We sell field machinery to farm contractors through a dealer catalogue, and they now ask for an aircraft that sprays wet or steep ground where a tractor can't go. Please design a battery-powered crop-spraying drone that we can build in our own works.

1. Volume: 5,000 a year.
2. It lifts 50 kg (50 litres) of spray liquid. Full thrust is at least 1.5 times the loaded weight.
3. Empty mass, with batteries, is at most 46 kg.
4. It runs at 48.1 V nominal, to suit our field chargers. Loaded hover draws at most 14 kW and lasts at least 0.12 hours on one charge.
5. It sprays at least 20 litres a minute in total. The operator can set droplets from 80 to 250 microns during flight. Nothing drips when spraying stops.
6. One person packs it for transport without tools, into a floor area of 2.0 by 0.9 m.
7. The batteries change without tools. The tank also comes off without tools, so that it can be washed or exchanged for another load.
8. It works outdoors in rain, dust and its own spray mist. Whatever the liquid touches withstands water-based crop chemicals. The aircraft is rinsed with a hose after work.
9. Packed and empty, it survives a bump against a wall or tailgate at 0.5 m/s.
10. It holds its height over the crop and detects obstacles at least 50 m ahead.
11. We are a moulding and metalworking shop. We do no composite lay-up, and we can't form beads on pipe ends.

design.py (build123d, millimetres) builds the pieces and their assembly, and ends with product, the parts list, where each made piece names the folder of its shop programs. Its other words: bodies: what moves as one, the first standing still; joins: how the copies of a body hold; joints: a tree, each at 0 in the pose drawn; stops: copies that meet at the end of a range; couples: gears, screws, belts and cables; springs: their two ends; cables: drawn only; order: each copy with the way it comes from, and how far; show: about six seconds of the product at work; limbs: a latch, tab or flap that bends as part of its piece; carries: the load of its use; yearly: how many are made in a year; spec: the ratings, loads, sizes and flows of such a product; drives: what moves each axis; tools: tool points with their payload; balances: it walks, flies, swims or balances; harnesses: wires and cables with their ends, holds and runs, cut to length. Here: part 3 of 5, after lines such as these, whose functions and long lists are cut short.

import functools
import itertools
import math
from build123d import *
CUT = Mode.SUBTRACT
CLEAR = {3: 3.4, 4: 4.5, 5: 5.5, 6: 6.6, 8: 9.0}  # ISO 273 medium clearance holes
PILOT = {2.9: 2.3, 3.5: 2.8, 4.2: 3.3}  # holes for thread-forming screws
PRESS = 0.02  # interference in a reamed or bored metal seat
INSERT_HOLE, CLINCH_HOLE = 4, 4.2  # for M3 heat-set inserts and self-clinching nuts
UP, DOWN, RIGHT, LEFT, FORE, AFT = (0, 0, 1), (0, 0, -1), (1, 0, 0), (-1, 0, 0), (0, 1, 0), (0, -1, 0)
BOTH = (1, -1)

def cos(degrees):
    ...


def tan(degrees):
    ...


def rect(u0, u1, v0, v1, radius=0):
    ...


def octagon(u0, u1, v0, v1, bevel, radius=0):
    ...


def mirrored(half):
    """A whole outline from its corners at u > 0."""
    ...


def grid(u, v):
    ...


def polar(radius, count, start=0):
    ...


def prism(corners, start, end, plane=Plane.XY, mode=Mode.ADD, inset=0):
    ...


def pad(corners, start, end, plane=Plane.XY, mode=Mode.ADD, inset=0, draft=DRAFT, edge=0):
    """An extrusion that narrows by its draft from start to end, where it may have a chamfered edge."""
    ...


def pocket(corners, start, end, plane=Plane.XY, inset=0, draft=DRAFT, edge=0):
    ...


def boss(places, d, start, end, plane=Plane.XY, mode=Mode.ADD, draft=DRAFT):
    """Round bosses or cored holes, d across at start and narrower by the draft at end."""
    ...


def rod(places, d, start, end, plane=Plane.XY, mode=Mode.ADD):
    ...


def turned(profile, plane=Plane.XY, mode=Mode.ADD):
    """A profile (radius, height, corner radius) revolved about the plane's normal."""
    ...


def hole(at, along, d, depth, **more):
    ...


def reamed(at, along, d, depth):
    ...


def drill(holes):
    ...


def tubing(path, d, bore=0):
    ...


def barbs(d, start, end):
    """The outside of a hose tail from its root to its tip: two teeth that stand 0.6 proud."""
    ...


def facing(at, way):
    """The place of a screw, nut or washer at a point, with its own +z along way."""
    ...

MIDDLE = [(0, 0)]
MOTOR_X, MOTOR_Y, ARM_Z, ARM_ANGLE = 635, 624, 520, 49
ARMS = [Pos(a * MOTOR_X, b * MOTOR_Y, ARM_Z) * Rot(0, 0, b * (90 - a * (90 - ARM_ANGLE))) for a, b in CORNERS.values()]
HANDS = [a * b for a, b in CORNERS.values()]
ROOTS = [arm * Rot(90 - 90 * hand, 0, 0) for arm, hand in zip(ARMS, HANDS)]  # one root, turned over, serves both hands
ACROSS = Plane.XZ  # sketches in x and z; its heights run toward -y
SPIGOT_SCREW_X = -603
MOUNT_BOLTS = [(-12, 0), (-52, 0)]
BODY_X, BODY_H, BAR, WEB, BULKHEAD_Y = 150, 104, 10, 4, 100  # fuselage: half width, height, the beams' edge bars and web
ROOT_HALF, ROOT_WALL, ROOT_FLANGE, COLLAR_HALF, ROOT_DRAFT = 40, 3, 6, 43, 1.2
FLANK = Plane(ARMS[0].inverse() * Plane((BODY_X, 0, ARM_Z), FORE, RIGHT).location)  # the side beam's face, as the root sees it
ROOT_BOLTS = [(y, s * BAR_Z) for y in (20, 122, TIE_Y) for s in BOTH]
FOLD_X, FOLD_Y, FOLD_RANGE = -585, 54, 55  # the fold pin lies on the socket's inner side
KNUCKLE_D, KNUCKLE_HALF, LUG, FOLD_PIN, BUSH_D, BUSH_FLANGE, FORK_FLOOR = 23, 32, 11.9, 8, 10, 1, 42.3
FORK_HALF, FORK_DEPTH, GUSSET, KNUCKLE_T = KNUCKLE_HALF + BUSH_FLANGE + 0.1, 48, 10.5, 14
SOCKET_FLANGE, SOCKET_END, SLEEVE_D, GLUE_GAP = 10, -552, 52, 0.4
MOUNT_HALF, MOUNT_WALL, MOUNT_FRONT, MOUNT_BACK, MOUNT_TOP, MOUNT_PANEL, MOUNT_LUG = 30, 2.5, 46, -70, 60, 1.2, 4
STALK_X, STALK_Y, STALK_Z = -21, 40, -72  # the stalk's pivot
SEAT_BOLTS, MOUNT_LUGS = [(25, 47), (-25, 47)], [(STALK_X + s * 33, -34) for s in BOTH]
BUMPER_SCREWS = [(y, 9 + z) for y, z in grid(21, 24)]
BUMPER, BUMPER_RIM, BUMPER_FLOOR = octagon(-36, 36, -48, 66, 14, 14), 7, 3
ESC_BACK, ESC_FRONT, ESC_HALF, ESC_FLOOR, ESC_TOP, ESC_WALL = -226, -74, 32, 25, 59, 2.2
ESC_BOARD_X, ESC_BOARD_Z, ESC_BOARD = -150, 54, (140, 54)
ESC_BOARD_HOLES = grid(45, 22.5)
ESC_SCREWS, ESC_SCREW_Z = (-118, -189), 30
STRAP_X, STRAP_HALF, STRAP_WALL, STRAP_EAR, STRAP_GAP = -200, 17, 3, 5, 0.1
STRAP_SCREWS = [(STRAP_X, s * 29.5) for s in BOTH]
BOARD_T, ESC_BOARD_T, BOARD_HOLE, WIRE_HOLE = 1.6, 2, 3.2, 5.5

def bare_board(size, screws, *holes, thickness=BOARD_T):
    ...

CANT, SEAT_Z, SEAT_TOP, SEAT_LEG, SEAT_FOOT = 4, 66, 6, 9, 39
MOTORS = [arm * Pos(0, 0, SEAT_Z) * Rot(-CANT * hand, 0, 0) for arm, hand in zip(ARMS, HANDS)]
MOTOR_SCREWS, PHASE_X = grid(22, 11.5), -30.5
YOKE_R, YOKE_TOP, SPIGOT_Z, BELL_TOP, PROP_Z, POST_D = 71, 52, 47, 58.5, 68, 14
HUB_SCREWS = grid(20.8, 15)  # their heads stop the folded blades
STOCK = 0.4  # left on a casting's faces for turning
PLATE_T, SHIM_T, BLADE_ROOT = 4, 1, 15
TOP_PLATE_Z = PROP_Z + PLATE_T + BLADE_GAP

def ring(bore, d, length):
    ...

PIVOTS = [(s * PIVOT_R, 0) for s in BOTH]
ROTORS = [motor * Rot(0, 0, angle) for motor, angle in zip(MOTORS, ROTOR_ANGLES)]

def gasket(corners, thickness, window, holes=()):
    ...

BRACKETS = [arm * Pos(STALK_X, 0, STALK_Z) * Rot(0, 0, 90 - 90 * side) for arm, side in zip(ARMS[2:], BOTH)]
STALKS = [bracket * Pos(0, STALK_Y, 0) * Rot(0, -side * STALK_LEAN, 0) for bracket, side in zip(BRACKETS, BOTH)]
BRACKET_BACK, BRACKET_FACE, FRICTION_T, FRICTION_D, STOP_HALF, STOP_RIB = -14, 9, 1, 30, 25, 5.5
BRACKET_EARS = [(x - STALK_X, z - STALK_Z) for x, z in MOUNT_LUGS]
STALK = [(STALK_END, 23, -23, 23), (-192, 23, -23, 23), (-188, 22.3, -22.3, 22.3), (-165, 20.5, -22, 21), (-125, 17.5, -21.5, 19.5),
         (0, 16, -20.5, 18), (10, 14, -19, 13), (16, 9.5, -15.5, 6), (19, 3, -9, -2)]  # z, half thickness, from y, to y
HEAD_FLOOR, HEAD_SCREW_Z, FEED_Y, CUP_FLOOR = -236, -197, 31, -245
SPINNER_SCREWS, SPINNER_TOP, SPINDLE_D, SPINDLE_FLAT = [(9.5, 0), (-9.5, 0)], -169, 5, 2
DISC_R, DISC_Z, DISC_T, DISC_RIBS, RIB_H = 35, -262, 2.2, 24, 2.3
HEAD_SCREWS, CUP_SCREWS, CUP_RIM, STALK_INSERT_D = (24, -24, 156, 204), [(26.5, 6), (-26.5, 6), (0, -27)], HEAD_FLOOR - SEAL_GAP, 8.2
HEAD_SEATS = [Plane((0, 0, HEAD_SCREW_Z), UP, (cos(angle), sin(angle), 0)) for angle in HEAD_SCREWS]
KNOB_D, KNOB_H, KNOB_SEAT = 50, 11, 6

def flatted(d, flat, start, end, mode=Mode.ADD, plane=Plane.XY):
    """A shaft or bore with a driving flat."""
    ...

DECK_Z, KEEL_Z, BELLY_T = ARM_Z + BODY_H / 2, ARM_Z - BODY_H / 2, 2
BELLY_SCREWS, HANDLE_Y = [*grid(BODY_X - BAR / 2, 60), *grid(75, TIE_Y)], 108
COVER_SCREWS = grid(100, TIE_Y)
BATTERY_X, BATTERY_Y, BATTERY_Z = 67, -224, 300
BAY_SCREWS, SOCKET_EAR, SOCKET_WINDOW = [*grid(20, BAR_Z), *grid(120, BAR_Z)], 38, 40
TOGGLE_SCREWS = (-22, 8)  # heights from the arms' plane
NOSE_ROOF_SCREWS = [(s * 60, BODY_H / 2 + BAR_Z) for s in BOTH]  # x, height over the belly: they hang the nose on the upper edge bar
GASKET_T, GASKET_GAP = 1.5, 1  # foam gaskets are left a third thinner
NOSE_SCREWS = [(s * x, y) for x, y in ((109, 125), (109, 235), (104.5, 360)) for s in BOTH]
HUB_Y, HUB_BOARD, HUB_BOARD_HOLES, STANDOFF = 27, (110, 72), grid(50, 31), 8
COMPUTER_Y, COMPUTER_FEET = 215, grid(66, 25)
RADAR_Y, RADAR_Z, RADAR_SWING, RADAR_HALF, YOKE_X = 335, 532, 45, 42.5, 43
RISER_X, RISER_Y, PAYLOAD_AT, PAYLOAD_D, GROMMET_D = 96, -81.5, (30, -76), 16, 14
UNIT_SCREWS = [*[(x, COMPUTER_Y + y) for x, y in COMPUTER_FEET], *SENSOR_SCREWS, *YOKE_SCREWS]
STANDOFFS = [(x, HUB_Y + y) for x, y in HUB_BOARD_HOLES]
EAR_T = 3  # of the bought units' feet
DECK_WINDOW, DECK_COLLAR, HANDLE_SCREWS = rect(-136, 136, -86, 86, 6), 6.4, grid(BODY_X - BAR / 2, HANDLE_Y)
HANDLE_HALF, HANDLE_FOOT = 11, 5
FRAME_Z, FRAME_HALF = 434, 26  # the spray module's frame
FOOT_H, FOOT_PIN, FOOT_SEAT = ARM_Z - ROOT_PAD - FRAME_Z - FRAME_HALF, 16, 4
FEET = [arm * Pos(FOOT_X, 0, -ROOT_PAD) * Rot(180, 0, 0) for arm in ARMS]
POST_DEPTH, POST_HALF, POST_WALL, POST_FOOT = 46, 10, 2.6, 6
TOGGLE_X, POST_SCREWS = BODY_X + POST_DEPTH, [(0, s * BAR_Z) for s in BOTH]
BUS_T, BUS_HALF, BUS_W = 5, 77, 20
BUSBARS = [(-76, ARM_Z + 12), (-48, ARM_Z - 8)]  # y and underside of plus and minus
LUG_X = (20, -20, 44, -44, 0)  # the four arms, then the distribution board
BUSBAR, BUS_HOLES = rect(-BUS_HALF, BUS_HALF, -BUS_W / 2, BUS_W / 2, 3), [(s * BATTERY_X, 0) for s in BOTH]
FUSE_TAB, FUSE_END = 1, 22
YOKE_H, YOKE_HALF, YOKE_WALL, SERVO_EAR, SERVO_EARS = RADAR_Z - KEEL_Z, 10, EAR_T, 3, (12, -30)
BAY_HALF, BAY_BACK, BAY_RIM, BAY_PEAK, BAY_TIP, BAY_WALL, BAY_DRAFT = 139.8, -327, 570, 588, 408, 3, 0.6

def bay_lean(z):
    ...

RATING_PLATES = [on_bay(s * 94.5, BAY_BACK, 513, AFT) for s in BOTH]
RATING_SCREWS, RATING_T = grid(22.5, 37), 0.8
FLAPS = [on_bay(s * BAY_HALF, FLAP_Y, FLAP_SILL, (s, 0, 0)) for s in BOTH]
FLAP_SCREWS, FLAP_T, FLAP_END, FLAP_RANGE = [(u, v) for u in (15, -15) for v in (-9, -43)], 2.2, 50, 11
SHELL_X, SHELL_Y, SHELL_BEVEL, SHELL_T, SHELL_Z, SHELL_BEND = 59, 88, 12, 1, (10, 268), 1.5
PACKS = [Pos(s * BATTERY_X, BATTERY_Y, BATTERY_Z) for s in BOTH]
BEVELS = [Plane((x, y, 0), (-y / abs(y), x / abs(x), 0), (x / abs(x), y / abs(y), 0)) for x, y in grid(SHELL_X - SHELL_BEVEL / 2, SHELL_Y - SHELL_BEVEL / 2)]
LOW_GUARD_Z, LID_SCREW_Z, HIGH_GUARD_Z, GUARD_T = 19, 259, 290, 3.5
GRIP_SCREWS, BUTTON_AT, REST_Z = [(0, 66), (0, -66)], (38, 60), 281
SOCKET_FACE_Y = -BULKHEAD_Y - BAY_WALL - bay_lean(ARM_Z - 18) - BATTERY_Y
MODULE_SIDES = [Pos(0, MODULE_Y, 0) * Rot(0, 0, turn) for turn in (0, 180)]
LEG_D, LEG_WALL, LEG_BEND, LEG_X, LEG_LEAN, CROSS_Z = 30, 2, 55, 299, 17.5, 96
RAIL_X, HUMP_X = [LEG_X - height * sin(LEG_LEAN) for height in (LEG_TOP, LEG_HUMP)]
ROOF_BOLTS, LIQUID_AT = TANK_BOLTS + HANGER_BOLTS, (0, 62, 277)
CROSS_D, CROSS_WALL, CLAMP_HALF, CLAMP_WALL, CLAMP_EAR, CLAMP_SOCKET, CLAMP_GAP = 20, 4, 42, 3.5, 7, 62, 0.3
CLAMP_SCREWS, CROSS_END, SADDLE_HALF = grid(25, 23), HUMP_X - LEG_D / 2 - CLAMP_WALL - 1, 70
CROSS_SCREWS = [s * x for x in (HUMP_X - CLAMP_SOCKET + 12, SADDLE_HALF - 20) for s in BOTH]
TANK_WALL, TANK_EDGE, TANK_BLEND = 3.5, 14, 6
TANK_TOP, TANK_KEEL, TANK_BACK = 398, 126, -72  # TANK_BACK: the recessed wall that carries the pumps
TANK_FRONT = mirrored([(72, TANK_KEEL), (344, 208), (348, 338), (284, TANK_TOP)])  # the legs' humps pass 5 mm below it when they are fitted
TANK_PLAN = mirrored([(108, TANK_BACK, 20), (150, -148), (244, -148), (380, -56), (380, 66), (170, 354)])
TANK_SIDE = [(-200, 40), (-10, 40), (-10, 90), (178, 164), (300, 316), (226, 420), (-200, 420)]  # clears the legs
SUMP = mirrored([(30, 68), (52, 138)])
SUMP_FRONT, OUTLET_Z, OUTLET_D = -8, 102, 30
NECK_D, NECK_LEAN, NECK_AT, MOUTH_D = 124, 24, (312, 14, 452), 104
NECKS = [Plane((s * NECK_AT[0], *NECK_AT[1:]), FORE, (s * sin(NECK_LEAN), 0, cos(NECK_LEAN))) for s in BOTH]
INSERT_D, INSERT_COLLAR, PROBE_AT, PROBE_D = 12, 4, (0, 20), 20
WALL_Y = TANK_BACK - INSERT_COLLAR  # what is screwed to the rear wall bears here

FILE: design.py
PUMP_X, PUMP_Z, PUMP_BACK, PUMP_BOLTS = 46, 175, 67, [(x, 50 + z) for x, z in grid(30, 16)]
BOX_Z, BOX_EAR, CLIP_X, CLIP_Z = 356, 58, RISER_X - 13, 325
WALL_INSERTS = [*[(s * PUMP_X + x, PUMP_Z + z) for s in BOTH for x, z in PUMP_BOLTS], *[(s * x, z) for x, z in ((BOX_EAR, BOX_Z), (CLIP_X, CLIP_Z)) for s in BOTH]]
TANK_HOLES = [*[hole((x, TANK_BACK, z), FORE, INSERT_D, 6) for x, z in WALL_INSERTS], *[hole((x, y, TANK_TOP), DOWN, INSERT_D, 6) for x, y in ROOF_BOLTS],
              hole((0, TANK_BACK, OUTLET_Z), FORE, OUTLET_D, 6), hole((*PROBE_AT, TANK_TOP), DOWN, PROBE_D, 6)]
MOUTHS = [hole(neck.origin, -neck.z_dir, MOUTH_D, 5) for neck in NECKS]


def creases(part):
    """The edges at which a solid's faces don't run on smoothly."""
    normals = {}
    for face in part.faces():
        for edge in face.edges():
            normals.setdefault(edge, []).append(face.normal_at(edge @ 0.5) if edge.length > 0.01 else Vector(UP))
    return [edge for edge, (first, *others) in normals.items() if others and first.get_angle(others[0]) > 3]


@functools.cache
def tank_form(inset=0):
    """The tank's outside, or with its wall as inset the room for the liquid."""
    with BuildPart() as form:
        prism(TANK_FRONT, -400, 400, ACROSS, inset=inset)
        prism(TANK_SIDE, -400, 400, Plane.YZ, Mode.INTERSECT, inset)
        prism(SUMP, -SUMP_FRONT + inset, 120, ACROSS, inset=inset)
        prism(TANK_PLAN, 0, 450, mode=Mode.INTERSECT, inset=inset)
        keel = form.edges().filter_by_position(Axis.Z, TANK_KEEL + inset - 0.1, TANK_KEEL + inset + 0.1)
        fillet(keel.filter_by_position(Axis.X, -55, 55).filter_by_position(Axis.Y, TANK_BACK + 7, 0), TANK_BLEND + inset)
        fillet(creases(form.part), TANK_EDGE - inset)
        for neck in NECKS:
            turned([(0, -inset), (NECK_D / 2 - inset, -inset, 7 - inset), (NECK_D / 2 - inset, -120), (0, -120)], neck)
        fillet(creases(form.part), TANK_BLEND + inset)
    return form.part


def make_tank():
    with BuildPart() as tank:
        add(tank_form())
        add(tank_form(TANK_WALL), mode=CUT)
        drill(TANK_HOLES + MOUTHS)
    return tank.part


CAP_SKIRT, CAP_R, CAP_THREAD, CAP_PITCH, CAP_RIBS, VENT_D = 18, 70.4, 134, 3, 24, 12
NECK_RIM, NECK_COLLAR, NECK_FOOT, RING_T, RING_GAP = 4, -24, -29, 2, 1.6  # RING: the caps' rubber washers, free and squeezed
CAP_ROOF, CAP_GASKET = NECK_RIM + RING_GAP, (116, CAP_THREAD - 3.2)
THREAD_DEPTH = 0.54  # of a nut's thread, in pitches


def make_filler_neck(cast=False):
    """A threaded sleeve, spin-welded over the tank's neck."""
    r, bore = CAP_THREAD / 2 + STOCK * cast, NECK_D / 2
    with BuildPart() as neck:
        turned([(bore + 0.35, NECK_FOOT), (CAP_THREAD / 2 + 1.5, NECK_FOOT), (CAP_THREAD / 2 + 1.4, NECK_COLLAR), (r + 0.2 * cast, NECK_COLLAR), (r, -0.5),
                (bore + 3, -0.5), (bore + 2.9, NECK_RIM), (bore - 0.02, NECK_RIM)])
    return neck.part


def make_filler_cap(cast=False):
    r, top = CAP_THREAD / 2, CAP_ROOF + 3
    core = r - THREAD_DEPTH * CAP_PITCH
    thread = [(core - STOCK, 0.5), (core - STOCK + 0.2, -CAP_SKIRT)] if cast else [(core, 0.5), (r, 0.5), (r, -CAP_SKIRT)]
    with BuildPart() as cap:
        turned([(VENT_D / 2, top), (40, top), (41, top + 1), (44, top + 1), (45, top), (CAP_R - 0.4, top, 3), (CAP_R, -CAP_SKIRT), *thread[::-1],
                (thread[0][0] - 0.06 * cast, CAP_ROOF), (VENT_D / 2, CAP_ROOF)])
        for k in range(CAP_RIBS):
            pad(rect(CAP_R - 1.5, CAP_R + 1.2, -2.5, 2.5), -CAP_SKIRT, top - 4, Plane.XY.rotated((0, 0, 360 * k / CAP_RIBS)))
    return cap.part


def make_cap_gasket():
    return ring(*CAP_GASKET, RING_T)


def make_cap_vent():
    """Lets air in and no liquid out."""
    with BuildPart() as vent:
        turned([(0, -2.5), (VENT_D / 2 - 1, -2.5), (VENT_D / 2 + 0.8, 0), (VENT_D / 2, 0), (VENT_D / 2, 3), (11, 3), (10, 8, 2), (0, 8)])
    return vent.part


def make_strainer():
    with BuildPart() as strainer:
        r = MOUTH_D / 2
        turned([(0, -80), (r - 10, -80), (r - 0.8, -8), (r - 0.5, 0), (r + 3, 0), (r + 3, 3), (r - 2, 3), (r - 2, -8), (r - 10.9, -79), (0, -79)])
    return strainer.part


SADDLE_W, SADDLE_FOOT = 14, -11
SADDLE = rect(-SADDLE_HALF, SADDLE_HALF, -SADDLE_W, SADDLE_W, 3)
SADDLE_HOLES = [hole((x, -SADDLE_W, 0), FORE, CLEAR[4], 2 * SADDLE_W + 1) for x in CROSS_SCREWS[2:]]


def make_tank_saddle(cast=False):
    top = TANK_KEEL - CROSS_Z
    with BuildPart() as saddle:
        pad(SADDLE, SADDLE_FOOT, top, draft=0.6, edge=1)
        for x in (-45.5, 0, 45.5):
            pocket(rect(x - 21.4, x + 21.4, -10.6, 10.6, 1), SADDLE_FOOT, top - 3, draft=0.6)
        rod(MIDDLE, CROSS_D, -80, 80, Plane.YZ, CUT)
        prism(mirrored([(CROSS_D / 2 + 0.2, SADDLE_FOOT), (CROSS_D / 2, 0)]), -80, 80, Plane.YZ, CUT)
        drill([] if cast else SADDLE_HOLES)
    return saddle.part


HOSE_BORE, HOSE_D, OUTLET_H, BARB_X, BARB_L = 10, 14, 24, 8.5, 18
SUMP_THREAD, SUMP_PITCH, SUMP_RIM, SUMP_CREST, SUMP_NUT_Z, SUMP_COLLAR = 40, 2, 17, 16, 8, 4
OUTLET_FLANGE = (SUMP_RIM + RING_GAP, SUMP_RIM + RING_GAP + 2.6)
BARBS = [(s * BARB_X, 0) for s in BOTH]


def make_sump_neck(cast=False):
    """Spin-welded over the tank's outlet."""
    r = SUMP_THREAD / 2 + STOCK * cast
    with BuildPart() as neck:
        turned([(OUTLET_D / 2 + 0.3, 0), (23.2, 0), (23, SUMP_COLLAR), (r + 0.15 * cast, SUMP_COLLAR), (r, SUMP_CREST), (18.6, SUMP_CREST), (18.5, SUMP_RIM), (OUTLET_D / 2, SUMP_RIM)])
    return neck.part


def make_sump_cap(cast=False):
    """A union nut: with it off, the tank drains and the filter comes out. Its thread is chased"""
    r, lip = SUMP_THREAD / 2, OUTLET_FLANGE[1]
    core = r - THREAD_DEPTH * SUMP_PITCH
    bore = [(core - STOCK + 0.2, SUMP_NUT_Z), (core - STOCK, lip)] if cast else [(r, SUMP_NUT_Z), (r, SUMP_RIM), (core, SUMP_RIM), (core, lip)]
    with BuildPart() as cap:
        turned([*bore, (17, lip), (16.9, OUTLET_H), (22.2, OUTLET_H, 1.5), (22.6, SUMP_NUT_Z)])
        boss(polar(22.4, 10), 4, SUMP_NUT_Z, OUTLET_H - 3)
    return cap.part


def make_sump_outlet():
    """A barbed spigot for each pump."""
    back, face = OUTLET_FLANGE
    with BuildPart() as outlet:
        turned([(0, back), (18.6, back), (18.6, face - 0.1), (17, face), (0, face + 1.5)])
        for x, y in BARBS:
            turned([(0, back), (HOSE_BORE / 2, back), *barbs(HOSE_BORE, OUTLET_H, OUTLET_H + BARB_L)[1:], (0, OUTLET_H + BARB_L)], Plane((x, y, 0)))
        boss(BARBS, 7.8, back, OUTLET_H + BARB_L, mode=CUT, draft=0.6)
    return outlet.part


def make_sump_filter():
    """A rubber washer with a cage; the mesh on it isn't drawn"""
    with BuildPart() as cage:
        turned([(0, -22), (11, -22), (14, 0), (18.5, 0), (18.5, RING_T), (13, RING_T), (10.2, -21), (0, -21)])
        for plane in (Plane.XZ, Plane.YZ):
            prism(rect(-6, 6, -19, -2), -15, 15, plane, CUT)
    return cage.part


def make_tank_insert(thread, collar, flange):
    with BuildPart() as insert:
        turned([(0, -13), (INSERT_D / 2, -13, 1), (INSERT_D / 2, 0), (flange / 2, 0), (flange / 2, 3), (10.5, collar), (thread / 2, collar), (thread / 2, -10), (0, -10)])
    return insert.part


def make_level_probe():
    with BuildPart() as probe:
        turned([(0, TANK_KEEL + 12 - TANK_TOP), (5, TANK_KEEL + 12 - TANK_TOP), (5, -12), (8.4, -6), (8, -5.5), (8, 1.5), (17, 1.5),
                (17, 14, 2), (0, 14)])
    return probe.part


# ---------------------------------------------------------------- Peristaltic pumps
# A pump's own frame: the origin on the roller carrier's axis, where case and cover meet; +y toward the tank.
# Three rollers move 9.6 ml a turn through the 9.6 mm hose: 11.4 litres a minute at 1190 rpm and 0.6 N m.
# They leave 5.4 mm for its two walls of 3.2 mm, and are longer than the 22 mm to which it flattens.
# With the cover off, the hose is wound in past the wheel by turning it, and the rotor lifts out with both bearings.
PUMPS = [Pos(s * PUMP_X, WALL_Y - PUMP_BACK, PUMP_Z) for s in BOTH]
PUMP_HALF, PUMP_FRONT, PUMP_DEPTH, PUMP_LID, PUMP_WALL = 39, -42, 42, 17, 2.5
PUMP = mirrored([(PUMP_HALF, PUMP_FRONT, 6), (PUMP_HALF, PUMP_BACK - 1, 3)])
TRACK_R, PUMP_HOSE_D, PUMP_HOSE_BORE, PUMP_HOSE_Z = 34, 16, 9.6, -15
PORT_X, PORT_D = TRACK_R - PUMP_HOSE_D / 2, 12.8
ROLLER_D, ROLLER_R, ROLLER_PIN, ROLLER_Z = 19.6, 18.8, 5, (-27.7, -2.3)
ROLLERS = polar(ROLLER_R, 3, 30)
ROLLER_BEARING_D, ROLLER_BEARING_W, ROLLER_GRIP = 13, 4, 0.1  # ball bearings 695, one in each end of a roller; their interference
ROLLER_BEARING_Z = (ROLLER_Z[0], ROLLER_Z[1] - ROLLER_BEARING_W)
GEAR_MODULE, WHEEL_TEETH, PINION_TEETH, GEAR_Z, BACKLASH = 1, 52, 25, (-2, 6), 0.16
PINION_Y = GEAR_MODULE * (WHEEL_TEETH + PINION_TEETH) / 2
AXLE_D, PUMP_BEARING_D, PUMP_BEARING_W, PUMP_BEARING_Z = 8, 16, 5, (-37.5, 6.5)  # ball bearings 688
CARRIER_Z, PIN_SEAT, PIN_GRIP = (-32, -28), 5, 0.06  # the pins are shut in blind holes; their interference
LAND_D, LAND_H = 7, ROLLER_Z[0] - CARRIER_Z[1]  # round the pins: wheel and plate are pressed home on the inner rings and their spacers
PUMP_SCREWS, PUMP_MOTOR_SCREWS, PUMP_MOTOR_H = [(0, -37), (33.5, 42), (-33.5, 42)], polar(15, 3, 90), 56
PORT_HOLES = [hole((s * PORT_X, PUMP_FRONT, PUMP_HOSE_Z), FORE, PORT_D, 4) for s in BOTH]
PUMP_SEAT_D, PUMP_DOWELS, DOWEL_D, DOWEL_DEPTH = PUMP_BEARING_D + 0.02, [(9, -37), (0, 61)], 3, 6  # seat and dowel holes are cut in one set-up


def dowel_holes(way, fit):
    return [reamed((x, y, 0), way, DOWEL_D + fit, DOWEL_DEPTH) for x, y in PUMP_DOWELS]


CASE_DOWELS, COVER_DOWELS = dowel_holes(DOWN, -PRESS), dowel_holes(UP, 0.02)


def make_pump_case(cast=False):
    floor = PUMP_WALL - PUMP_DEPTH
    track = mirrored([(TRACK_R + 0.1, PUMP_FRONT + 2.7), (TRACK_R + 0.1, TRACK_R + 0.1, TRACK_R)])
    with BuildPart() as case:
        pad(PUMP, 0, -PUMP_DEPTH, draft=0.6, edge=2.5)
        with BuildPart(mode=CUT):
            pad(PUMP, 0, floor, inset=PUMP_WALL, draft=0.6, edge=1)
            with BuildPart(mode=CUT):
                pad(mirrored([(PUMP_HALF, -4), (PUMP_HALF, 10), (35, 10), (26.6, 27.3, 30), (10, 36.8, 30)]), floor - 1, -3, draft=0.6)
                pocket(track, -2, floor - 1, draft=0.6)
            boss(PUMP_SCREWS, 8.8, floor - 1, 0, mode=CUT, draft=0.6)
            boss(PUMP_DOWELS, 6.5, floor - 1, 0, mode=CUT, draft=0.6)
            boss(MIDDLE, PUMP_BEARING_D + 6, floor - 1, PUMP_BEARING_Z[0] + PUMP_BEARING_W, mode=CUT)
        rod(MIDDLE, PUMP_SEAT_D - 2 * STOCK * cast, PUMP_BEARING_Z[0], -20, mode=CUT)
        rod(MIDDLE, 13, floor, -20, mode=CUT)
        boss(PUMP_SCREWS, PILOT[4.2], 0, 6 - PUMP_DEPTH, mode=CUT, draft=0.5)
        drill([] if cast else PORT_HOLES + CASE_DOWELS)
    return case.part


PUMP_FLANGE, PUMP_FLANGE_T = mirrored([(PUMP_HALF - 1, 0), (PUMP_HALF - 2.2, 74, 6)]), 3.5
PUMP_FLANGE_SIDE = [(PUMP_BACK, 0), (PUMP_BACK, 75), (PUMP_BACK - PUMP_FLANGE_T + 0.25, 75), (PUMP_BACK - PUMP_FLANGE_T - 0.5, 0)]

def make_pump_cover(cast=False):
    ceiling, back = PUMP_LID - PUMP_WALL, Plane.XZ.offset(-PUMP_BACK)
    with BuildPart() as cover:
        prism(PUMP_FLANGE, 0, 6, back)
        prism(PUMP_FLANGE_SIDE, -50, 50, Plane.YZ, Mode.INTERSECT)
        pad(PUMP, 0, PUMP_LID, edge=2.5)
        with BuildPart(mode=CUT):
            pad(PUMP, 0, ceiling, inset=PUMP_WALL, edge=1)
            boss(PUMP_SCREWS, 9.5, PUMP_LID, 0, mode=CUT)
            boss(PUMP_DOWELS, 6.8, PUMP_LID, 0, mode=CUT)
            boss(MIDDLE, PUMP_BEARING_D + 6, PUMP_LID, PUMP_BEARING_Z[1], mode=CUT)
        rod(MIDDLE, PUMP_SEAT_D - 2 * STOCK * cast, 0, PUMP_BEARING_Z[1] + PUMP_BEARING_W, mode=CUT)
        rod(MIDDLE, 13, 0, ceiling, mode=CUT)
        boss(PUMP_SCREWS, 4.9, 0, PUMP_LID, mode=CUT, draft=0.6)
        rod([(0, PINION_Y)], 20.3, ceiling, PUMP_LID, mode=CUT)
        rod([(x, PINION_Y + y) for x, y in PUMP_MOTOR_SCREWS], CLEAR[3], ceiling, PUMP_LID, mode=CUT)
        boss(PUMP_BOLTS, CLEAR[5] + 0.2, 0, 5, back, CUT)
        drill([] if cast else COVER_DOWELS)
    return cover.part


def gear(teeth, first):
    """Involute teeth of 20 degrees, the first one's middle at that angle."""
    pitch = GEAR_MODULE * teeth / 2
    base, root, tip = pitch * cos(20), pitch - 1.25 * GEAR_MODULE, pitch + GEAR_MODULE

    def flank(side, r):
        roll = math.acos(min(base / r, 1))
        half = (math.pi * GEAR_MODULE / 2 - BACKLASH / 2) / (2 * pitch) + tan(20) - math.radians(20) - math.tan(roll) + roll
        return polar(r, 1, side * math.degrees(half))[0]

    radii = [max(base, root), pitch, tip]
    with BuildSketch(mode=Mode.PRIVATE) as tooth:
        with BuildLine():
            for side in BOTH:
                ThreePointArc([flank(side, r) for r in radii])
            Line(flank(-1, tip), flank(1, tip))
            Polyline(flank(1, radii[0]), flank(1, root - 1), flank(-1, root - 1), flank(-1, radii[0]))
        make_face()
    with BuildSketch(Plane.XY.offset(GEAR_Z[0])) as section:
        Circle(root)
        with PolarLocations(0, teeth, first):
            add(tooth.sketch)
    extrude(section.sketch, GEAR_Z[1] - GEAR_Z[0], dir=UP)


def pin_holes(hub, face):
    """For the axle, through from the hub, and for the rollers' pins, blind from the face."""
    s = 1 if hub > face else -1
    return [reamed((0, 0, hub), (0, 0, -s), AXLE_D - PIN_GRIP, abs(hub - face) + 1),
            *[reamed((x, y, face - s * LAND_H), (0, 0, s), ROLLER_PIN - PIN_GRIP, LAND_H + PIN_SEAT + 0.6) for x, y in ROLLERS]]


WHEEL_HOLES = pin_holes(PUMP_BEARING_Z[1], GEAR_Z[0])
CARRIER_HUB = PUMP_BEARING_Z[0] + PUMP_BEARING_W
CARRIER_HOLES = pin_holes(CARRIER_HUB, CARRIER_Z[1])


def cored(holes):
    for h in holes:
        boss([h["at"][:2]], h["d"], h["at"][2], h["at"][2] + h["along"][2] * h["depth"], mode=CUT, draft=0.6)


def make_pump_wheel(cast=False):
    low, high = GEAR_Z
    with BuildPart() as wheel:
        gear(WHEEL_TEETH, 90)
        with BuildPart(mode=CUT):
            turned([(7.2, low + 3), (21.8, low + 3), (22, high), (7, high)])
            boss(ROLLERS, 10.6, low, high, mode=CUT)
        rod(MIDDLE, 10.5, high, PUMP_BEARING_Z[1])
        rod(ROLLERS, LAND_D, low - LAND_H, low)
        (cored if cast else drill)(WHEEL_HOLES)
    return wheel.part


def make_pump_pinion():
    with BuildPart() as pinion:
        gear(PINION_TEETH, 90)
        flatted(SPINDLE_D + 0.06, SPINDLE_FLAT + 0.03, *GEAR_Z, CUT)
    return pinion.part


def make_carrier_plate(cast=False):
    with BuildPart() as carrier:
        boss(MIDDLE, 50, CARRIER_Z[1], CARRIER_Z[0], draft=2)
        rod(MIDDLE, 10.5, CARRIER_HUB, CARRIER_Z[0])
        boss(ROLLERS, 9.5, CARRIER_Z[0], CARRIER_Z[1] - 8)
        rod(ROLLERS, LAND_D, CARRIER_Z[1], CARRIER_Z[1] + LAND_H)
        (cored if cast else drill)(CARRIER_HOLES)
    return carrier.part


ROLLER_L = ROLLER_Z[1] - ROLLER_Z[0]
ROLLER_SEAT, ROLLER_SPACER = ROLLER_BEARING_W + 0.1, (5.4, LAND_D, ROLLER_L - 2 * ROLLER_BEARING_W)


def make_pump_roller():
    """Runs wide end up, so that its draft lies parallel to the track's."""
    seat = (ROLLER_BEARING_D - ROLLER_GRIP) / 2
    with BuildPart() as roller:
        turned([(0, 0), (ROLLER_D / 2, 0), (ROLLER_D / 2 - 0.25, ROLLER_L, 1), (0, ROLLER_L)])
        for end in (Plane.XY, Plane((0, 0, ROLLER_L), z_dir=DOWN)):
            turned([(0, 0), (seat + 0.25, 0), (seat, 1.2), (seat, ROLLER_SEAT), (0, ROLLER_SEAT)], end, CUT)
        boss(MIDDLE, ROLLER_BEARING_D - 1, ROLLER_L - ROLLER_SEAT, ROLLER_SEAT, mode=CUT)
    return roller.part


def make_roller_spacer():
    return ring(*ROLLER_SPACER)


def make_pump_motor():
    top = PUMP_LID + PUMP_MOTOR_H
    with BuildPart() as motor:
        turned([(2.55, PUMP_LID - 2), (10, PUMP_LID - 2), (10, PUMP_LID), (24, PUMP_LID), (24, PUMP_LID + 14), (22.5, PUMP_LID + 15), (22.5, top - 13),
                (24, top - 12), (24, top, 2), (9, top), (8, top + 12), (5.5, top + 13), (5, top + 24), (0, top + 24), (0, top - 10), (2.55, top - 10)])
        rod(polar(19, 4, 45), 5.5, top, top + 3)
        rod(PUMP_MOTOR_SCREWS, 3, PUMP_LID, PUMP_LID + 8, mode=CUT)
    return motor.part


def make_pump_spindle():
    with BuildPart() as spindle:
        rod(MIDDLE, SPINDLE_D, GEAR_Z[1], PUMP_LID + PUMP_MOTOR_H - 10)
        flatted(SPINDLE_D, SPINDLE_FLAT, *GEAR_Z)
    return spindle.part


def make_pump_hose():
    with BuildPart() as hose:
        with BuildLine(Plane.XY.offset(PUMP_HOSE_Z)) as path:
            Line((PORT_X, PUMP_FRONT + 3), (PORT_X, 0))
            CenterArc((0, 0), PORT_X, 0, 180)
            Line((-PORT_X, 0), (-PORT_X, PUMP_FRONT + 3))
        tubing(path.wire(), PUMP_HOSE_D, PUMP_HOSE_BORE)
    return hose.part


# Hose tails: z out from the pump's wall.
PORT_COLLAR, ELBOW_OUT, ELBOW_DROP = 7, 15, 9
PORT_TAIL = [(3.7, -16), *barbs(PUMP_HOSE_BORE, -3, -16)[::-1], (PORT_D / 2, -3), (PORT_D / 2, 0), (10, 0), (10, PORT_COLLAR, 1)]
PORT_Y, PORT_Z = WALL_Y - PUMP_BACK + PUMP_FRONT, PUMP_Z + PUMP_HOSE_Z


def make_outlet_tail():
    with BuildPart() as tail:
        turned([*PORT_TAIL, *barbs(HOSE_BORE, PORT_COLLAR, PORT_COLLAR + 14), (3.7, PORT_COLLAR + 14)])
    return tail.part


def make_inlet_elbow():
    with BuildPart() as elbow:
        turned([*PORT_TAIL, (7, PORT_COLLAR), (7, ELBOW_OUT + 7.5, 4), (0, ELBOW_OUT + 7.5), (0, ELBOW_OUT + 4.5), (3.7, ELBOW_OUT + 4.5)])
        rod([(0, ELBOW_OUT)], 13, 4.5, ELBOW_DROP, ACROSS)
        turned([(0, ELBOW_DROP), *barbs(HOSE_BORE, ELBOW_DROP, ELBOW_DROP + 14), (0, ELBOW_DROP + 14)], Plane((0, 0, ELBOW_OUT), z_dir=AFT))
        rod([(0, ELBOW_OUT)], 7.2, 0, ELBOW_DROP + 14, ACROSS, CUT)
    return elbow.part


def hose(start, leaves, end, arrives, straight=14):
    first, last = Vector(start) + Vector(leaves) * straight, Vector(end) - Vector(arrives) * straight
    with BuildPart() as part:
        with BuildLine() as path:
            Line(start, first)
            reach = 0.42 * (last - first).length
            Bezier(first, first + Vector(leaves) * reach, last - Vector(arrives) * reach, last)
            Line(last, end)
        tubing(path.wire(), HOSE_D, HOSE_BORE)
    return part.part


PIPE_START, PIPE_Z, PIPE_TOP, PIPE_BEND, PIPE_WALL = (52, -240, 252), 288, 395, 20, 1
COUPLING_IN, COUPLING_OUT = 17, 25
PIPE_Y, CLIP_T = WALL_Y - 7.3, 1.8  # the P-clip's middle, and its two legs
PIPE_RUN = Vector(RISER_X - PIPE_START[0], PIPE_Y - PIPE_START[1])
PIPE_PATH = [(0, PIPE_START[2]), (0, PIPE_Z), (PIPE_RUN.length, PIPE_Z), (PIPE_RUN.length, PIPE_TOP)]


def suction_ends(side):
    return (side * BARB_X, TANK_BACK - OUTLET_H - 2, OUTLET_Z), AFT, (side * (PUMP_X - PORT_X), PORT_Y - ELBOW_OUT, PORT_Z - ELBOW_DROP), UP


def delivery_ends(side):
    return (side * (PUMP_X + PORT_X), PORT_Y - PORT_COLLAR, PORT_Z), AFT, (side * PIPE_START[0], PIPE_START[1], PIPE_START[2] + 13), UP


def make_delivery_pipe():
    with BuildPart() as pipe:
        with BuildLine():
            path = FilletPolyline(*PIPE_PATH, radius=PIPE_BEND)
        tubing(path, HOSE_BORE, HOSE_BORE - 2 * PIPE_WALL)  # no bead behind the hose's clip
    return pipe.part


def make_hose_coupling():
    """The origin is the pipe's end."""
    with BuildPart() as coupling:
        turned([(HOSE_BORE / 2, -COUPLING_IN), (8.5, -COUPLING_IN, 1), (8.5, COUPLING_OUT - 3, 1), (7, COUPLING_OUT - 3), (7, COUPLING_OUT), (3.5, COUPLING_OUT),
                (3.5, 0), (HOSE_BORE / 2, 0)])
    return coupling.part


# ---------------------------------------------------------------- Junction box: z out from the tank, y up
BOX_PLACE = Plane((0, WALL_Y, BOX_Z), RIGHT, AFT).location
BOX, BOX_DEPTH, BOX_WALL, BOX_BOARD_Z = rect(-50, 50, -34, 34, 7), 38, 2.4, 9
SPRAY_BOARD, SPRAY_BOARD_HOLES, BOX_SCREWS = (76, 56), grid(33, 23), grid(44.5, 28.5)
BOX_GLANDS = [*[(x, -1) for x in (26, -26)], *[(x, 1) for x in (-24, 24)]]  # x, and the wall below or above
GLAND_Z, GLAND_D = 28, 10
GASKET_HOLE, GASKET_WINDOW = 5.5, octagon(-46, 46, -30, 30, 11, 2)
BOX_HOLES = [hole((x, s * 35, GLAND_Z), (0, -s, 0), GLAND_D, 5) for x, s in BOX_GLANDS]


def make_junction_box(cast=False):
    with BuildPart() as box:
        pad(BOX, 0, BOX_DEPTH, draft=0.6)
        pad(rect(-BOX_EAR - 7, BOX_EAR + 7, -8, 8, 4), 0, PUMP_FLANGE_T, draft=2)
        with BuildPart(mode=CUT):
            pad(BOX, BOX_DEPTH, BOX_WALL, inset=BOX_WALL, draft=0.6)
            boss(BOX_SCREWS, 8.4, 0, BOX_DEPTH, mode=CUT, draft=0.6)
            boss(SPRAY_BOARD_HOLES, 6.5, 0, BOX_BOARD_Z, mode=CUT)
        boss(BOX_SCREWS, PILOT[2.9], BOX_DEPTH, BOX_DEPTH - 11, mode=CUT, draft=0.5)
        boss(BOX_SCREWS, 5, 0, BOX_DEPTH - 13, mode=CUT, draft=0.6)
        boss(SPRAY_BOARD_HOLES, PILOT[2.9], BOX_BOARD_Z, 1.8, mode=CUT, draft=0.5)
        boss([(BOX_EAR, 0), (-BOX_EAR, 0)], CLEAR[5] + 0.2, PUMP_FLANGE_T, 0, mode=CUT)
        drill([] if cast else BOX_HOLES)
    return box.part


def make_junction_lid():
    with BuildPart() as lid:
        pad(BOX, 0, EAR_T, inset=0.4, draft=2, edge=0.6)
        pad(BOX, EAR_T, 8, inset=11, draft=20)
        pocket(BOX, 0, 5.6, inset=12.5, draft=20)
        boss(BOX_SCREWS, 5.4, 0, -GASKET_GAP)
        rod(BOX_SCREWS, 3.2, -GASKET_GAP, EAR_T, mode=CUT)
    return lid.part


def make_junction_gasket():
    return gasket(BOX, GASKET_T, GASKET_WINDOW, [(BOX_SCREWS, GASKET_HOLE)])


def make_spray_board():
    return bare_board(SPRAY_BOARD, SPRAY_BOARD_HOLES)


# ---------------------------------------------------------------- Standard parts
HEADS = {"ISO4762": {3: (5.5, 3), 4: (7, 4), 5: (8.5, 5), 6: (10, 6)}, "ISO7380": {3: (5.7, 1.65), 4: (7.6, 2.2), 5: (9.5, 2.75), 6: (10.5, 3.3), 8: (14, 4.4)},
         "TAPPING": {2.9: (5.5, 2.4), 3.5: (6.6, 2.9), 4.2: (8, 3.5)}, "ISO4017": {5: (8, 3.5), 6: (10, 4)}}  # across, high
TIE_MOUNT_H = 5
SHOULDER_SCREWS = {6: (5, 9.5, 10, 4.5), 8: (6, 11, 13, 5.5), 10: (8, 13, 16, 7)}  # ISO 7379: thread, its length, head across and high
NUTS = {3: (5.5, 2.4, 4), 4: (7, 3.2, 5), 5: (8, 4.7, 6.2), 6: (10, 5.2, 7), 8: (13, 6.8, 9.2)}  # ISO 10511: across flats, hexagon, height


@functools.cache
def make_screw(name):
    standard, size = name.split()
    d, length = map(float, size.lstrip("M").split("x"))
    across, high = HEADS[standard][d]
    r = across / 2
    crown = {"ISO4762": [(r, 0.9 * high), (0.9 * r, high)], "ISO7380": [(r, 0.15 * high), (0.85 * r, 0.55 * high), (0.42 * r, high)],
             "TAPPING": [(r, 0.55 * high), (0.65 * r, high)], "ISO4017": [(0.9 * r, high)]}[standard]
    tip = [(0.1 * d, -length), (d / 2, 0.8 * d - length)] if standard == "TAPPING" else [(0.4 * d, -length), (d / 2, 0.1 * d - length)]
    with BuildPart() as screw:
        turned([(0, -length), *tip, (d / 2, 0), (r - 0.01, 0), *crown, (0, high)])
        if standard == "ISO4017":
            prism(polar(r / cos(30), 6), 0, high)
        else:
            prism(polar(0.35 * d, 6), high, high / 2, mode=CUT)
    return screw.part


@functools.cache
def make_nut(d):
    across, hexagon, high = NUTS[d]
    with BuildPart() as nut:
        prism(polar(across / 2 / cos(30), 6), 0, hexagon)
        boss(MIDDLE, 0.94 * across, hexagon, high, draft=20)
        rod(MIDDLE, d, 0, high, mode=CUT)
    return nut.part


def make_shoulder_screw(d, length):
    thread, thread_length, head, high = SHOULDER_SCREWS[d]
    with BuildPart() as screw:
        turned([(0, -thread_length), (thread / 2, -thread_length), (thread / 2, 0), (d / 2 - 0.015, 0), (d / 2 - 0.015, length), (head / 2, length),
                (head / 2, length + high, 1), (0, length + high)])
        prism(polar(0.29 * d, 6), length + high, length + high / 2, mode=CUT)
    return screw.part


DISC_SPRING_H = 1  # 1.35 when free: the nut under each blade sets its friction


def make_disc_spring():
    with BuildPart() as spring:
        turned([(5.1, DISC_SPRING_H - 0.8), (9, 0), (10, 0), (10, 0.8), (6.1, DISC_SPRING_H), (5.1, DISC_SPRING_H)])
    return spring.part


def make_clinch_nut():
    with BuildPart() as nut:
        turned([(1.5, -0.9), (CLINCH_HOLE / 2, -0.9), (CLINCH_HOLE / 2, 0), (3.15, 0), (3.15, 1.5), (1.5, 1.5)])
    return nut.part


def make_fold_bush():
    with BuildPart() as bush:
        turned([(FOLD_PIN / 2 + 0.02, -13), (BUSH_D / 2, -13), (BUSH_D / 2, 0), (7.5, 0), (7.5, BUSH_FLANGE), (FOLD_PIN / 2 + 0.02, BUSH_FLANGE)])
    return bush.part


def make_grommet(bore, d, wall):
    with BuildPart() as grommet:
        turned([(bore / 2, -1.5), (d / 2 + 1, -1.5), (d / 2 + 1, 0), (d / 2, 0), (d / 2, wall), (d / 2 + 1, wall), (d / 2, wall + 1.5), (bore / 2, wall + 1.5)])
    return grommet.part


def make_insert(thread, length, d=INSERT_HOLE):
    with BuildPart() as insert:
        turned(rect(thread / 2, d / 2, -length, 0))
    return insert.part


def make_payload_socket():
    """IEC 61076-2-111 M12 power, for a 16 mm panel hole."""
    with BuildPart() as socket:
        turned([(0, -12), (7.5, -12), (7.5, -3), (10, -3), (10, 0), (PAYLOAD_D / 2, 0), (PAYLOAD_D / 2, 10), (0, 10)])
    return socket.part


def make_tie_mount():
    with BuildPart() as mount:
        prism(rect(-9.5, 9.5, -9.5, 9.5, 2), 0, 1.5)
        prism(rect(-3.5, 3.5, 1.5, TIE_MOUNT_H), -2, 2, Plane.YZ)
        prism(rect(-2.2, 2.2, 1.5, TIE_MOUNT_H - 1.2), -2, 2, Plane.YZ, CUT)
    return mount.part


HEXAGON_STANDOFF_MALE_M = 3  # both threads, major diameter
HEXAGON_STANDOFF_MALE_PITCH = 0.5  # thread pitch
HEXAGON_STANDOFF_MALE_L = 8  # length of the hexagon, the height that it gives
HEXAGON_STANDOFF_MALE_STUD = 6  # stud length
HEXAGON_STANDOFF_MALE_AF = 5.5  # width across flats
HEXAGON_STANDOFF_MALE_DEPTH = 6  # female thread depth


def make_hexagon_standoff_male_standoff():
    up, down = (Align.CENTER, Align.CENTER, Align.MIN), (Align.CENTER, Align.CENTER, Align.MAX)
    with BuildPart() as standoff:
        Cylinder(0.59 * HEXAGON_STANDOFF_MALE_AF, HEXAGON_STANDOFF_MALE_L, align=up)
        chamfer(standoff.edges().filter_by(GeomType.CIRCLE), 0.08 * HEXAGON_STANDOFF_MALE_AF)  # turned ends, which cut the hexagon's corners
        with BuildSketch():
            RegularPolygon(HEXAGON_STANDOFF_MALE_AF / 2, 6, major_radius=False, rotation=30)
        extrude(amount=HEXAGON_STANDOFF_MALE_L, mode=Mode.INTERSECT)
        with Locations((0, 0, HEXAGON_STANDOFF_MALE_L)):
            Cylinder(HEXAGON_STANDOFF_MALE_M / 2, HEXAGON_STANDOFF_MALE_DEPTH, align=down, mode=Mode.SUBTRACT)  # female thread, at its major diameter
        Cylinder(HEXAGON_STANDOFF_MALE_M / 2 - 0.65 * HEXAGON_STANDOFF_MALE_PITCH, 1.5 * HEXAGON_STANDOFF_MALE_PITCH, align=down)  # undercut
        with Locations((0, 0, -1.5 * HEXAGON_STANDOFF_MALE_PITCH)):
            Cylinder(HEXAGON_STANDOFF_MALE_M / 2, HEXAGON_STANDOFF_MALE_STUD - 1.5 * HEXAGON_STANDOFF_MALE_PITCH, align=down)  # stud
        chamfer(standoff.edges().group_by(Axis.Z)[0], 0.6 * HEXAGON_STANDOFF_MALE_PITCH)
    return standoff.part


P_CLIP_D = 10  # diameter of the cable, pipe or hose that it holds
P_CLIP_W = 12  # width of the steel band
P_CLIP_T = 0.8  # thickness of the band
P_CLIP_LINER = 1.5  # thickness of the rubber under the band
P_CLIP_BEND = 1.5  # inner radius of the upper leg's bend
P_CLIP_HOLE = 5.3  # screw hole
P_CLIP_HX = 13.0  # from the bundle's axis to the screw
P_CLIP_END = 19.0  # from the bundle's axis to the legs' end
P_CLIP_RUN = 5.34  # straight rubber on the lower leg
P_CLIP_ARC = 285  # how far the rubber goes round the loop
P_CLIP_WIDE = 14.4  # width over the rubber


def make_p_clip_band():
    r, b = P_CLIP_D / 2 + P_CLIP_LINER + P_CLIP_T / 2, P_CLIP_BEND + P_CLIP_T / 2  # to the middle of the band: the loop, the upper leg's bend
    zl, zu = r + P_CLIP_T / 2, 1.5 * P_CLIP_T + 0.2
    fall = math.asin((zl - zu - b) / (r + b))
    xb = (r + b) * math.cos(fall)
    deg = math.degrees(fall)
    with BuildPart() as band:
        with BuildLine(Plane.XZ) as path:
            Line((P_CLIP_END, P_CLIP_T / 2), (0, P_CLIP_T / 2))
            CenterArc((0, zl), r, -90, -270 - deg)
            CenterArc((xb, zu + b), b, 180 - deg, 90 + deg)
            Line((xb, zu), (P_CLIP_END, zu))
        with BuildSketch(Plane(origin=(P_CLIP_END, 0, P_CLIP_T / 2), x_dir=(0, 1, 0), z_dir=(-1, 0, 0))):
            Rectangle(P_CLIP_W, P_CLIP_T)
        sweep(path=path.line)
        with Locations((P_CLIP_HX, 0)):
            Cylinder(P_CLIP_HOLE / 2, 10, mode=Mode.SUBTRACT)
        fillet(band.edges().filter_by(Axis.Z).group_by(Axis.X)[-1], 0.4 * P_CLIP_W)  # the legs' rounded ends
    return band.part


def make_p_clip_liner():
    r = P_CLIP_D / 2 + P_CLIP_LINER  # the band's inside
    zl = r + P_CLIP_T
    with BuildPart() as liner:
        with BuildSketch(Plane.YZ) as channel:  # a channel that grips the band's edges
            with Locations((0, (P_CLIP_T + P_CLIP_LINER - 0.8) / 2)):
                Rectangle(P_CLIP_WIDE, P_CLIP_T + P_CLIP_LINER + 0.8)
            with Locations((0, P_CLIP_T / 2)):
                Rectangle(P_CLIP_W + 0.1, P_CLIP_T + 0.1, mode=Mode.SUBTRACT)
            with Locations((0, -0.5)):
                Rectangle(P_CLIP_W - 4, 1.2, mode=Mode.SUBTRACT)
        extrude(amount=P_CLIP_RUN)
        revolve(channel.sketch, axis=Axis((0, 0, zl), (0, 1, 0)), revolution_arc=P_CLIP_ARC)
        split(bisect_by=Plane.XY)  # the screw presses the lips flat on the face below
    return liner.part


# ---------------------------------------------------------------- Where the copies sit
def each(frames, *places):
    return [frame * place for frame in frames for place in places]


def upright(points, z, way=UP):
    return [facing((x, y, z), way) for x, y in points]


def crosswise(points, y, way):
    return [facing((x, y, z), way) for x, z in points]


def handed(x, y, z, way=UP):
    """On each arm, with y toward its fold pin."""
    return [arm * facing((x, hand * y, z), way) for arm, hand in zip(ARMS, HANDS)]


OVER = Rot(180, 0, 0)
SIDES = [Rot(0, 0, turn) for turn in (0, 180)]
TOGGLES = each(SIDES, Pos(TOGGLE_X, 0, ARM_Z))
CLAMPS = each(MODULE_SIDES, Pos(HUMP_X, 0, CROSS_Z))
ESC_BOARDS = each(ARMS, Pos(ESC_BOARD_X, 0, ESC_BOARD_Z) * OVER)
KNOBS = each(STALKS, ACROSS.offset(STALK_Y - BRACKET_BACK + FRICTION_T).location)
RADAR = Pos(0, RADAR_Y, RADAR_Z)
COVER_Z, SUMP_PLACE, FEED_FUSE = DECK_Z + GASKET_GAP, Plane((0, TANK_BACK, OUTLET_Z), RIGHT, AFT).location, Pos(0, BUSBARS[0][0], BUSBARS[0][1] + BUS_T)
ROOF_COLLAR = FRAME_Z - FRAME_HALF - TANK_TOP
BOX_GROMMETS = [BOX_PLACE * facing((x, s * 33.8, GLAND_Z), (0, -s, 0)) for x, s in BOX_GLANDS]
BELLY_Z, FRAME_TOP, ROOT_SEAT = KEEL_Z - BELLY_T, FRAME_Z + FRAME_HALF, ROOT_FLANGE - 0.85
GUARDS = each(PACKS, *[bevel.location * Pos(0, LOW_GUARD_Z) for bevel in BEVELS],
              *[bevel.location * Pos(0, HIGH_GUARD_Z, -0.22) * Rot(-0.6, 0, 180) for bevel in BEVELS])
RESTS = each(PACKS, Pos(0, 0.14 - SHELL_Y, REST_Z) * Rot(89.4, 0, 0))
PIPES = [Plane((s * PIPE_START[0], PIPE_START[1], 0), (s * PIPE_RUN.X, PIPE_RUN.Y, 0), (PIPE_RUN.Y, -s * PIPE_RUN.X, 0)).location for s in BOTH]
PIPE_CLIPS = [Plane((s * RISER_X, WALL_Y, CLIP_Z), (-s, 0, 0), AFT).location for s in BOTH]
CROSS_SEATS = list(zip(CROSS_SCREWS, (13.6, 13.6, 13.9, 13.9)))
HOSE_ENDS = [facing(Vector(at) + Vector(way) * 1.5 * s, Vector(way) * s) for ends in (suction_ends, delivery_ends) for side in BOTH
             for at, way, s in ((*ends(side)[:2], 1), (*ends(side)[2:], -1))]
NOSE_TIES = [Pos(s * x, y, KEEL_Z) * Rot(0, 0, -s * turn) for x, y, turn in ((84, COMPUTER_Y - 10, 0), (68, 145, 25)) for s in BOTH]
AERIAL_TIES = [Plane((s * 92, BULKHEAD_Y - WEB, ARM_Z + 26), UP, AFT).location for s in BOTH]
BEAM_TIES = [Plane((s * (BODY_X - WEB), 0, ARM_Z + 26), UP, (-s, 0, 0)).location for s in BOTH]
ROLLER_BEARINGS = each(PUMPS, *[Pos(x, y, z) for x, y in ROLLERS for z in ROLLER_BEARING_Z])
FASTENERS = {  # name: standard, places
    "Root screw": ("ISO4762 M5x14", each(ROOTS, *[FLANK.location * Pos(y, z, ROOT_SEAT) for y, z in ROOT_BOLTS[:4]])),
    "Tie screw": ("ISO4762 M5x25", each(ROOTS, *[FLANK.location * Pos(y, z, ROOT_SEAT) for y, z in ROOT_BOLTS[4:]])),
    "Fold nut": ("ISO7040 M6", handed(FOLD_X, FOLD_Y, -FORK_HALF - LUG, DOWN)),
    "Spigot screw": ("ISO7380 M4x6", each(ARMS, *[facing((SPIGOT_SCREW_X, 0, s * (SLEEVE_D / 2 - 0.3)), (0, 0, s)) for s in BOTH])),
    "Mount bolt": ("ISO4762 M5x70", each(ARMS, *crosswise(MOUNT_BOLTS, -MOUNT_HALF - MOUNT_PANEL, AFT))),
    "Mount nut": ("ISO7040 M5", each(ARMS, *crosswise(MOUNT_BOLTS, MOUNT_HALF + MOUNT_PANEL, FORE))),
    "Seat screw": ("ISO7380 M8x12", each(ARMS, *[at for s in BOTH for at in crosswise(SEAT_BOLTS, s * (MOUNT_HALF + 1.5), (0, s, 0))])),
    "Lug screw": ("ISO4762 M4x14", each(ARMS[:2], *crosswise(MOUNT_LUGS, MOUNT_LUG, FORE))),
    "Bracket screw": ("ISO7380 M4x20", each(BRACKETS, *crosswise(BRACKET_EARS, BRACKET_FACE, FORE))),
    "Lug nut": ("ISO10511 M4", each(ARMS[:2], *crosswise(MOUNT_LUGS, -MOUNT_LUG, AFT)) + each(BRACKETS, *crosswise(BRACKET_EARS, -MOUNT_LUG, AFT))),
    "Bumper screw": ("ISO7380 M3x8", each(ARMS, *[facing((MOUNT_FRONT + BUMPER_FLOOR, y, z), RIGHT) for y, z in BUMPER_SCREWS])),
    "Case screw": ("TAPPING 3.5x9.5", each(ARMS, *[facing((x, s * (ESC_HALF - 0.05), ESC_SCREW_Z), (0, s, 0)) for s in BOTH for x in ESC_SCREWS])),
    "Strap screw": ("TAPPING 4.2x16", each(ARMS, *upright(STRAP_SCREWS, -STRAP_EAR, DOWN))),
    "Controller screw": ("ISO7380 M3x6", each(ESC_BOARDS, *upright(ESC_BOARD_HOLES, ESC_BOARD_T))),
    "Motor screw": ("ISO4762 M6x16", each(MOTORS, *upright(MOTOR_SCREWS, -SEAT_TOP, DOWN))),
    "Retainer screw": ("ISO7380 M8x16", each(MOTORS, Pos(0, 0, -1.5) * OVER)),
    "Hub screw": ("ISO4762 M5x14", each(ROTORS, *upright(HUB_SCREWS, PROP_Z + PLATE_T))),
    "Crown screw": ("ISO7380 M8x16", each(ROTORS, Pos(0, 0, TOP_PLATE_Z + PLATE_T))),
    "Blade nut": ("ISO7040 M8", each(ROTORS, *upright(PIVOTS, PROP_Z, DOWN))),
    "Knob bolt": ("ISO4017 M6x40", each(KNOBS, Pos(0, 0, KNOB_SEAT))),
    "Head screw": ("ISO7380 M3x6", each(STALKS, *[seat.offset(STALK[0][1] + 0.1).location for seat in HEAD_SEATS])),
    "Cup screw": ("TAPPING 2.9x9.5", each(STALKS, *upright(CUP_SCREWS, HEAD_FLOOR + 3))),
    "Atomizer screw": ("ISO7380 M3x8", each(STALKS, *upright(SPINNER_SCREWS, HEAD_FLOOR, DOWN))),
    "Disc screw": ("ISO7380 M3x8", each(STALKS, Pos(0, 0, DISC_Z) * OVER)),
    "Belly screw": ("ISO7380 M4x10", upright(BELLY_SCREWS, BELLY_Z, DOWN)),
    "Cover screw": ("ISO7380 M4x12", upright(COVER_SCREWS, COVER_Z + EAR_T)),
    "Nose screw": ("ISO7380 M3x8", upright(NOSE_SCREWS, KEEL_Z + EAR_T)),
    "Nose roof screw": ("TAPPING 2.9x19", crosswise([(x, KEEL_Z + z) for x, z in NOSE_ROOF_SCREWS], BULKHEAD_Y - BAR, AFT)),
    "Unit screw": ("ISO7380 M3x8", upright(UNIT_SCREWS, KEEL_Z + EAR_T)),

    "Servo screw": ("ISO7380 M3x6", each([RADAR], *[facing((YOKE_X + YOKE_WALL + SERVO_EAR, 0, z), RIGHT) for z in SERVO_EARS])),
    "Board screw": ("ISO7380 M3x6", upright(STANDOFFS, KEEL_Z + STANDOFF + BOARD_T)),
    "Handle screw": ("ISO4762 M5x18", upright(HANDLE_SCREWS, COVER_Z + EAR_T + HANDLE_FOOT)),
    "Foot screw": ("ISO4762 M5x10", each(FEET, Pos(0, 0, FOOT_SEAT))),
    "Toggle screw": ("ISO7380 M5x12", each(TOGGLES, *[facing((2, 0, z), RIGHT) for z in TOGGLE_SCREWS])),
    "Post screw": ("ISO4762 M5x16", each(SIDES, *[facing((BODY_X + POST_FOOT, y, ARM_Z + z), RIGHT) for y, z in POST_SCREWS])),
    "Busbar screw": ("ISO4762 M5x12", [Pos(x, y, z + BUS_T) for y, z in BUSBARS for x, _ in BUS_HOLES]),
    "Terminal screw": ("ISO7380 M5x6", [Pos(x, y, z + BUS_T + tab * (x == 0)) for (y, z), tab in zip(BUSBARS, (FUSE_TAB, 0)) for x in LUG_X]),
    "Bay screw": ("ISO7380 M5x12", [facing((x, -BULKHEAD_Y - BAY_WALL - bay_lean(ARM_Z + z - 3), ARM_Z + z), AFT) for x, z in BAY_SCREWS]),
    "Socket screw": ("ISO7380 M4x12", crosswise([(a + b, ARM_Z) for a, b in grid(BATTERY_X, SOCKET_EAR)], BATTERY_Y + SOCKET_FACE_Y - 4, AFT)),
    "Plate screw": ("ISO7380 M3x10", each([plane.location for plane in RATING_PLATES], *upright(RATING_SCREWS, RATING_T))),
    "Plate nut": ("ISO10511 M3", each([plane.location for plane in RATING_PLATES], *upright(RATING_SCREWS, -BAY_WALL, DOWN))),
    "Catch nut": ("ISO10511 M3", each([plane.location for plane in FLAPS], *upright(FLAP_SCREWS, -BAY_WALL, DOWN))),
    "Catch screw": ("ISO7380 M3x10", each([plane.location for plane in FLAPS], *upright(FLAP_SCREWS, FLAP_T))),
    "Guard screw": ("ISO7380 M3x6", each(GUARDS, Pos(0, 0, 1.5))),
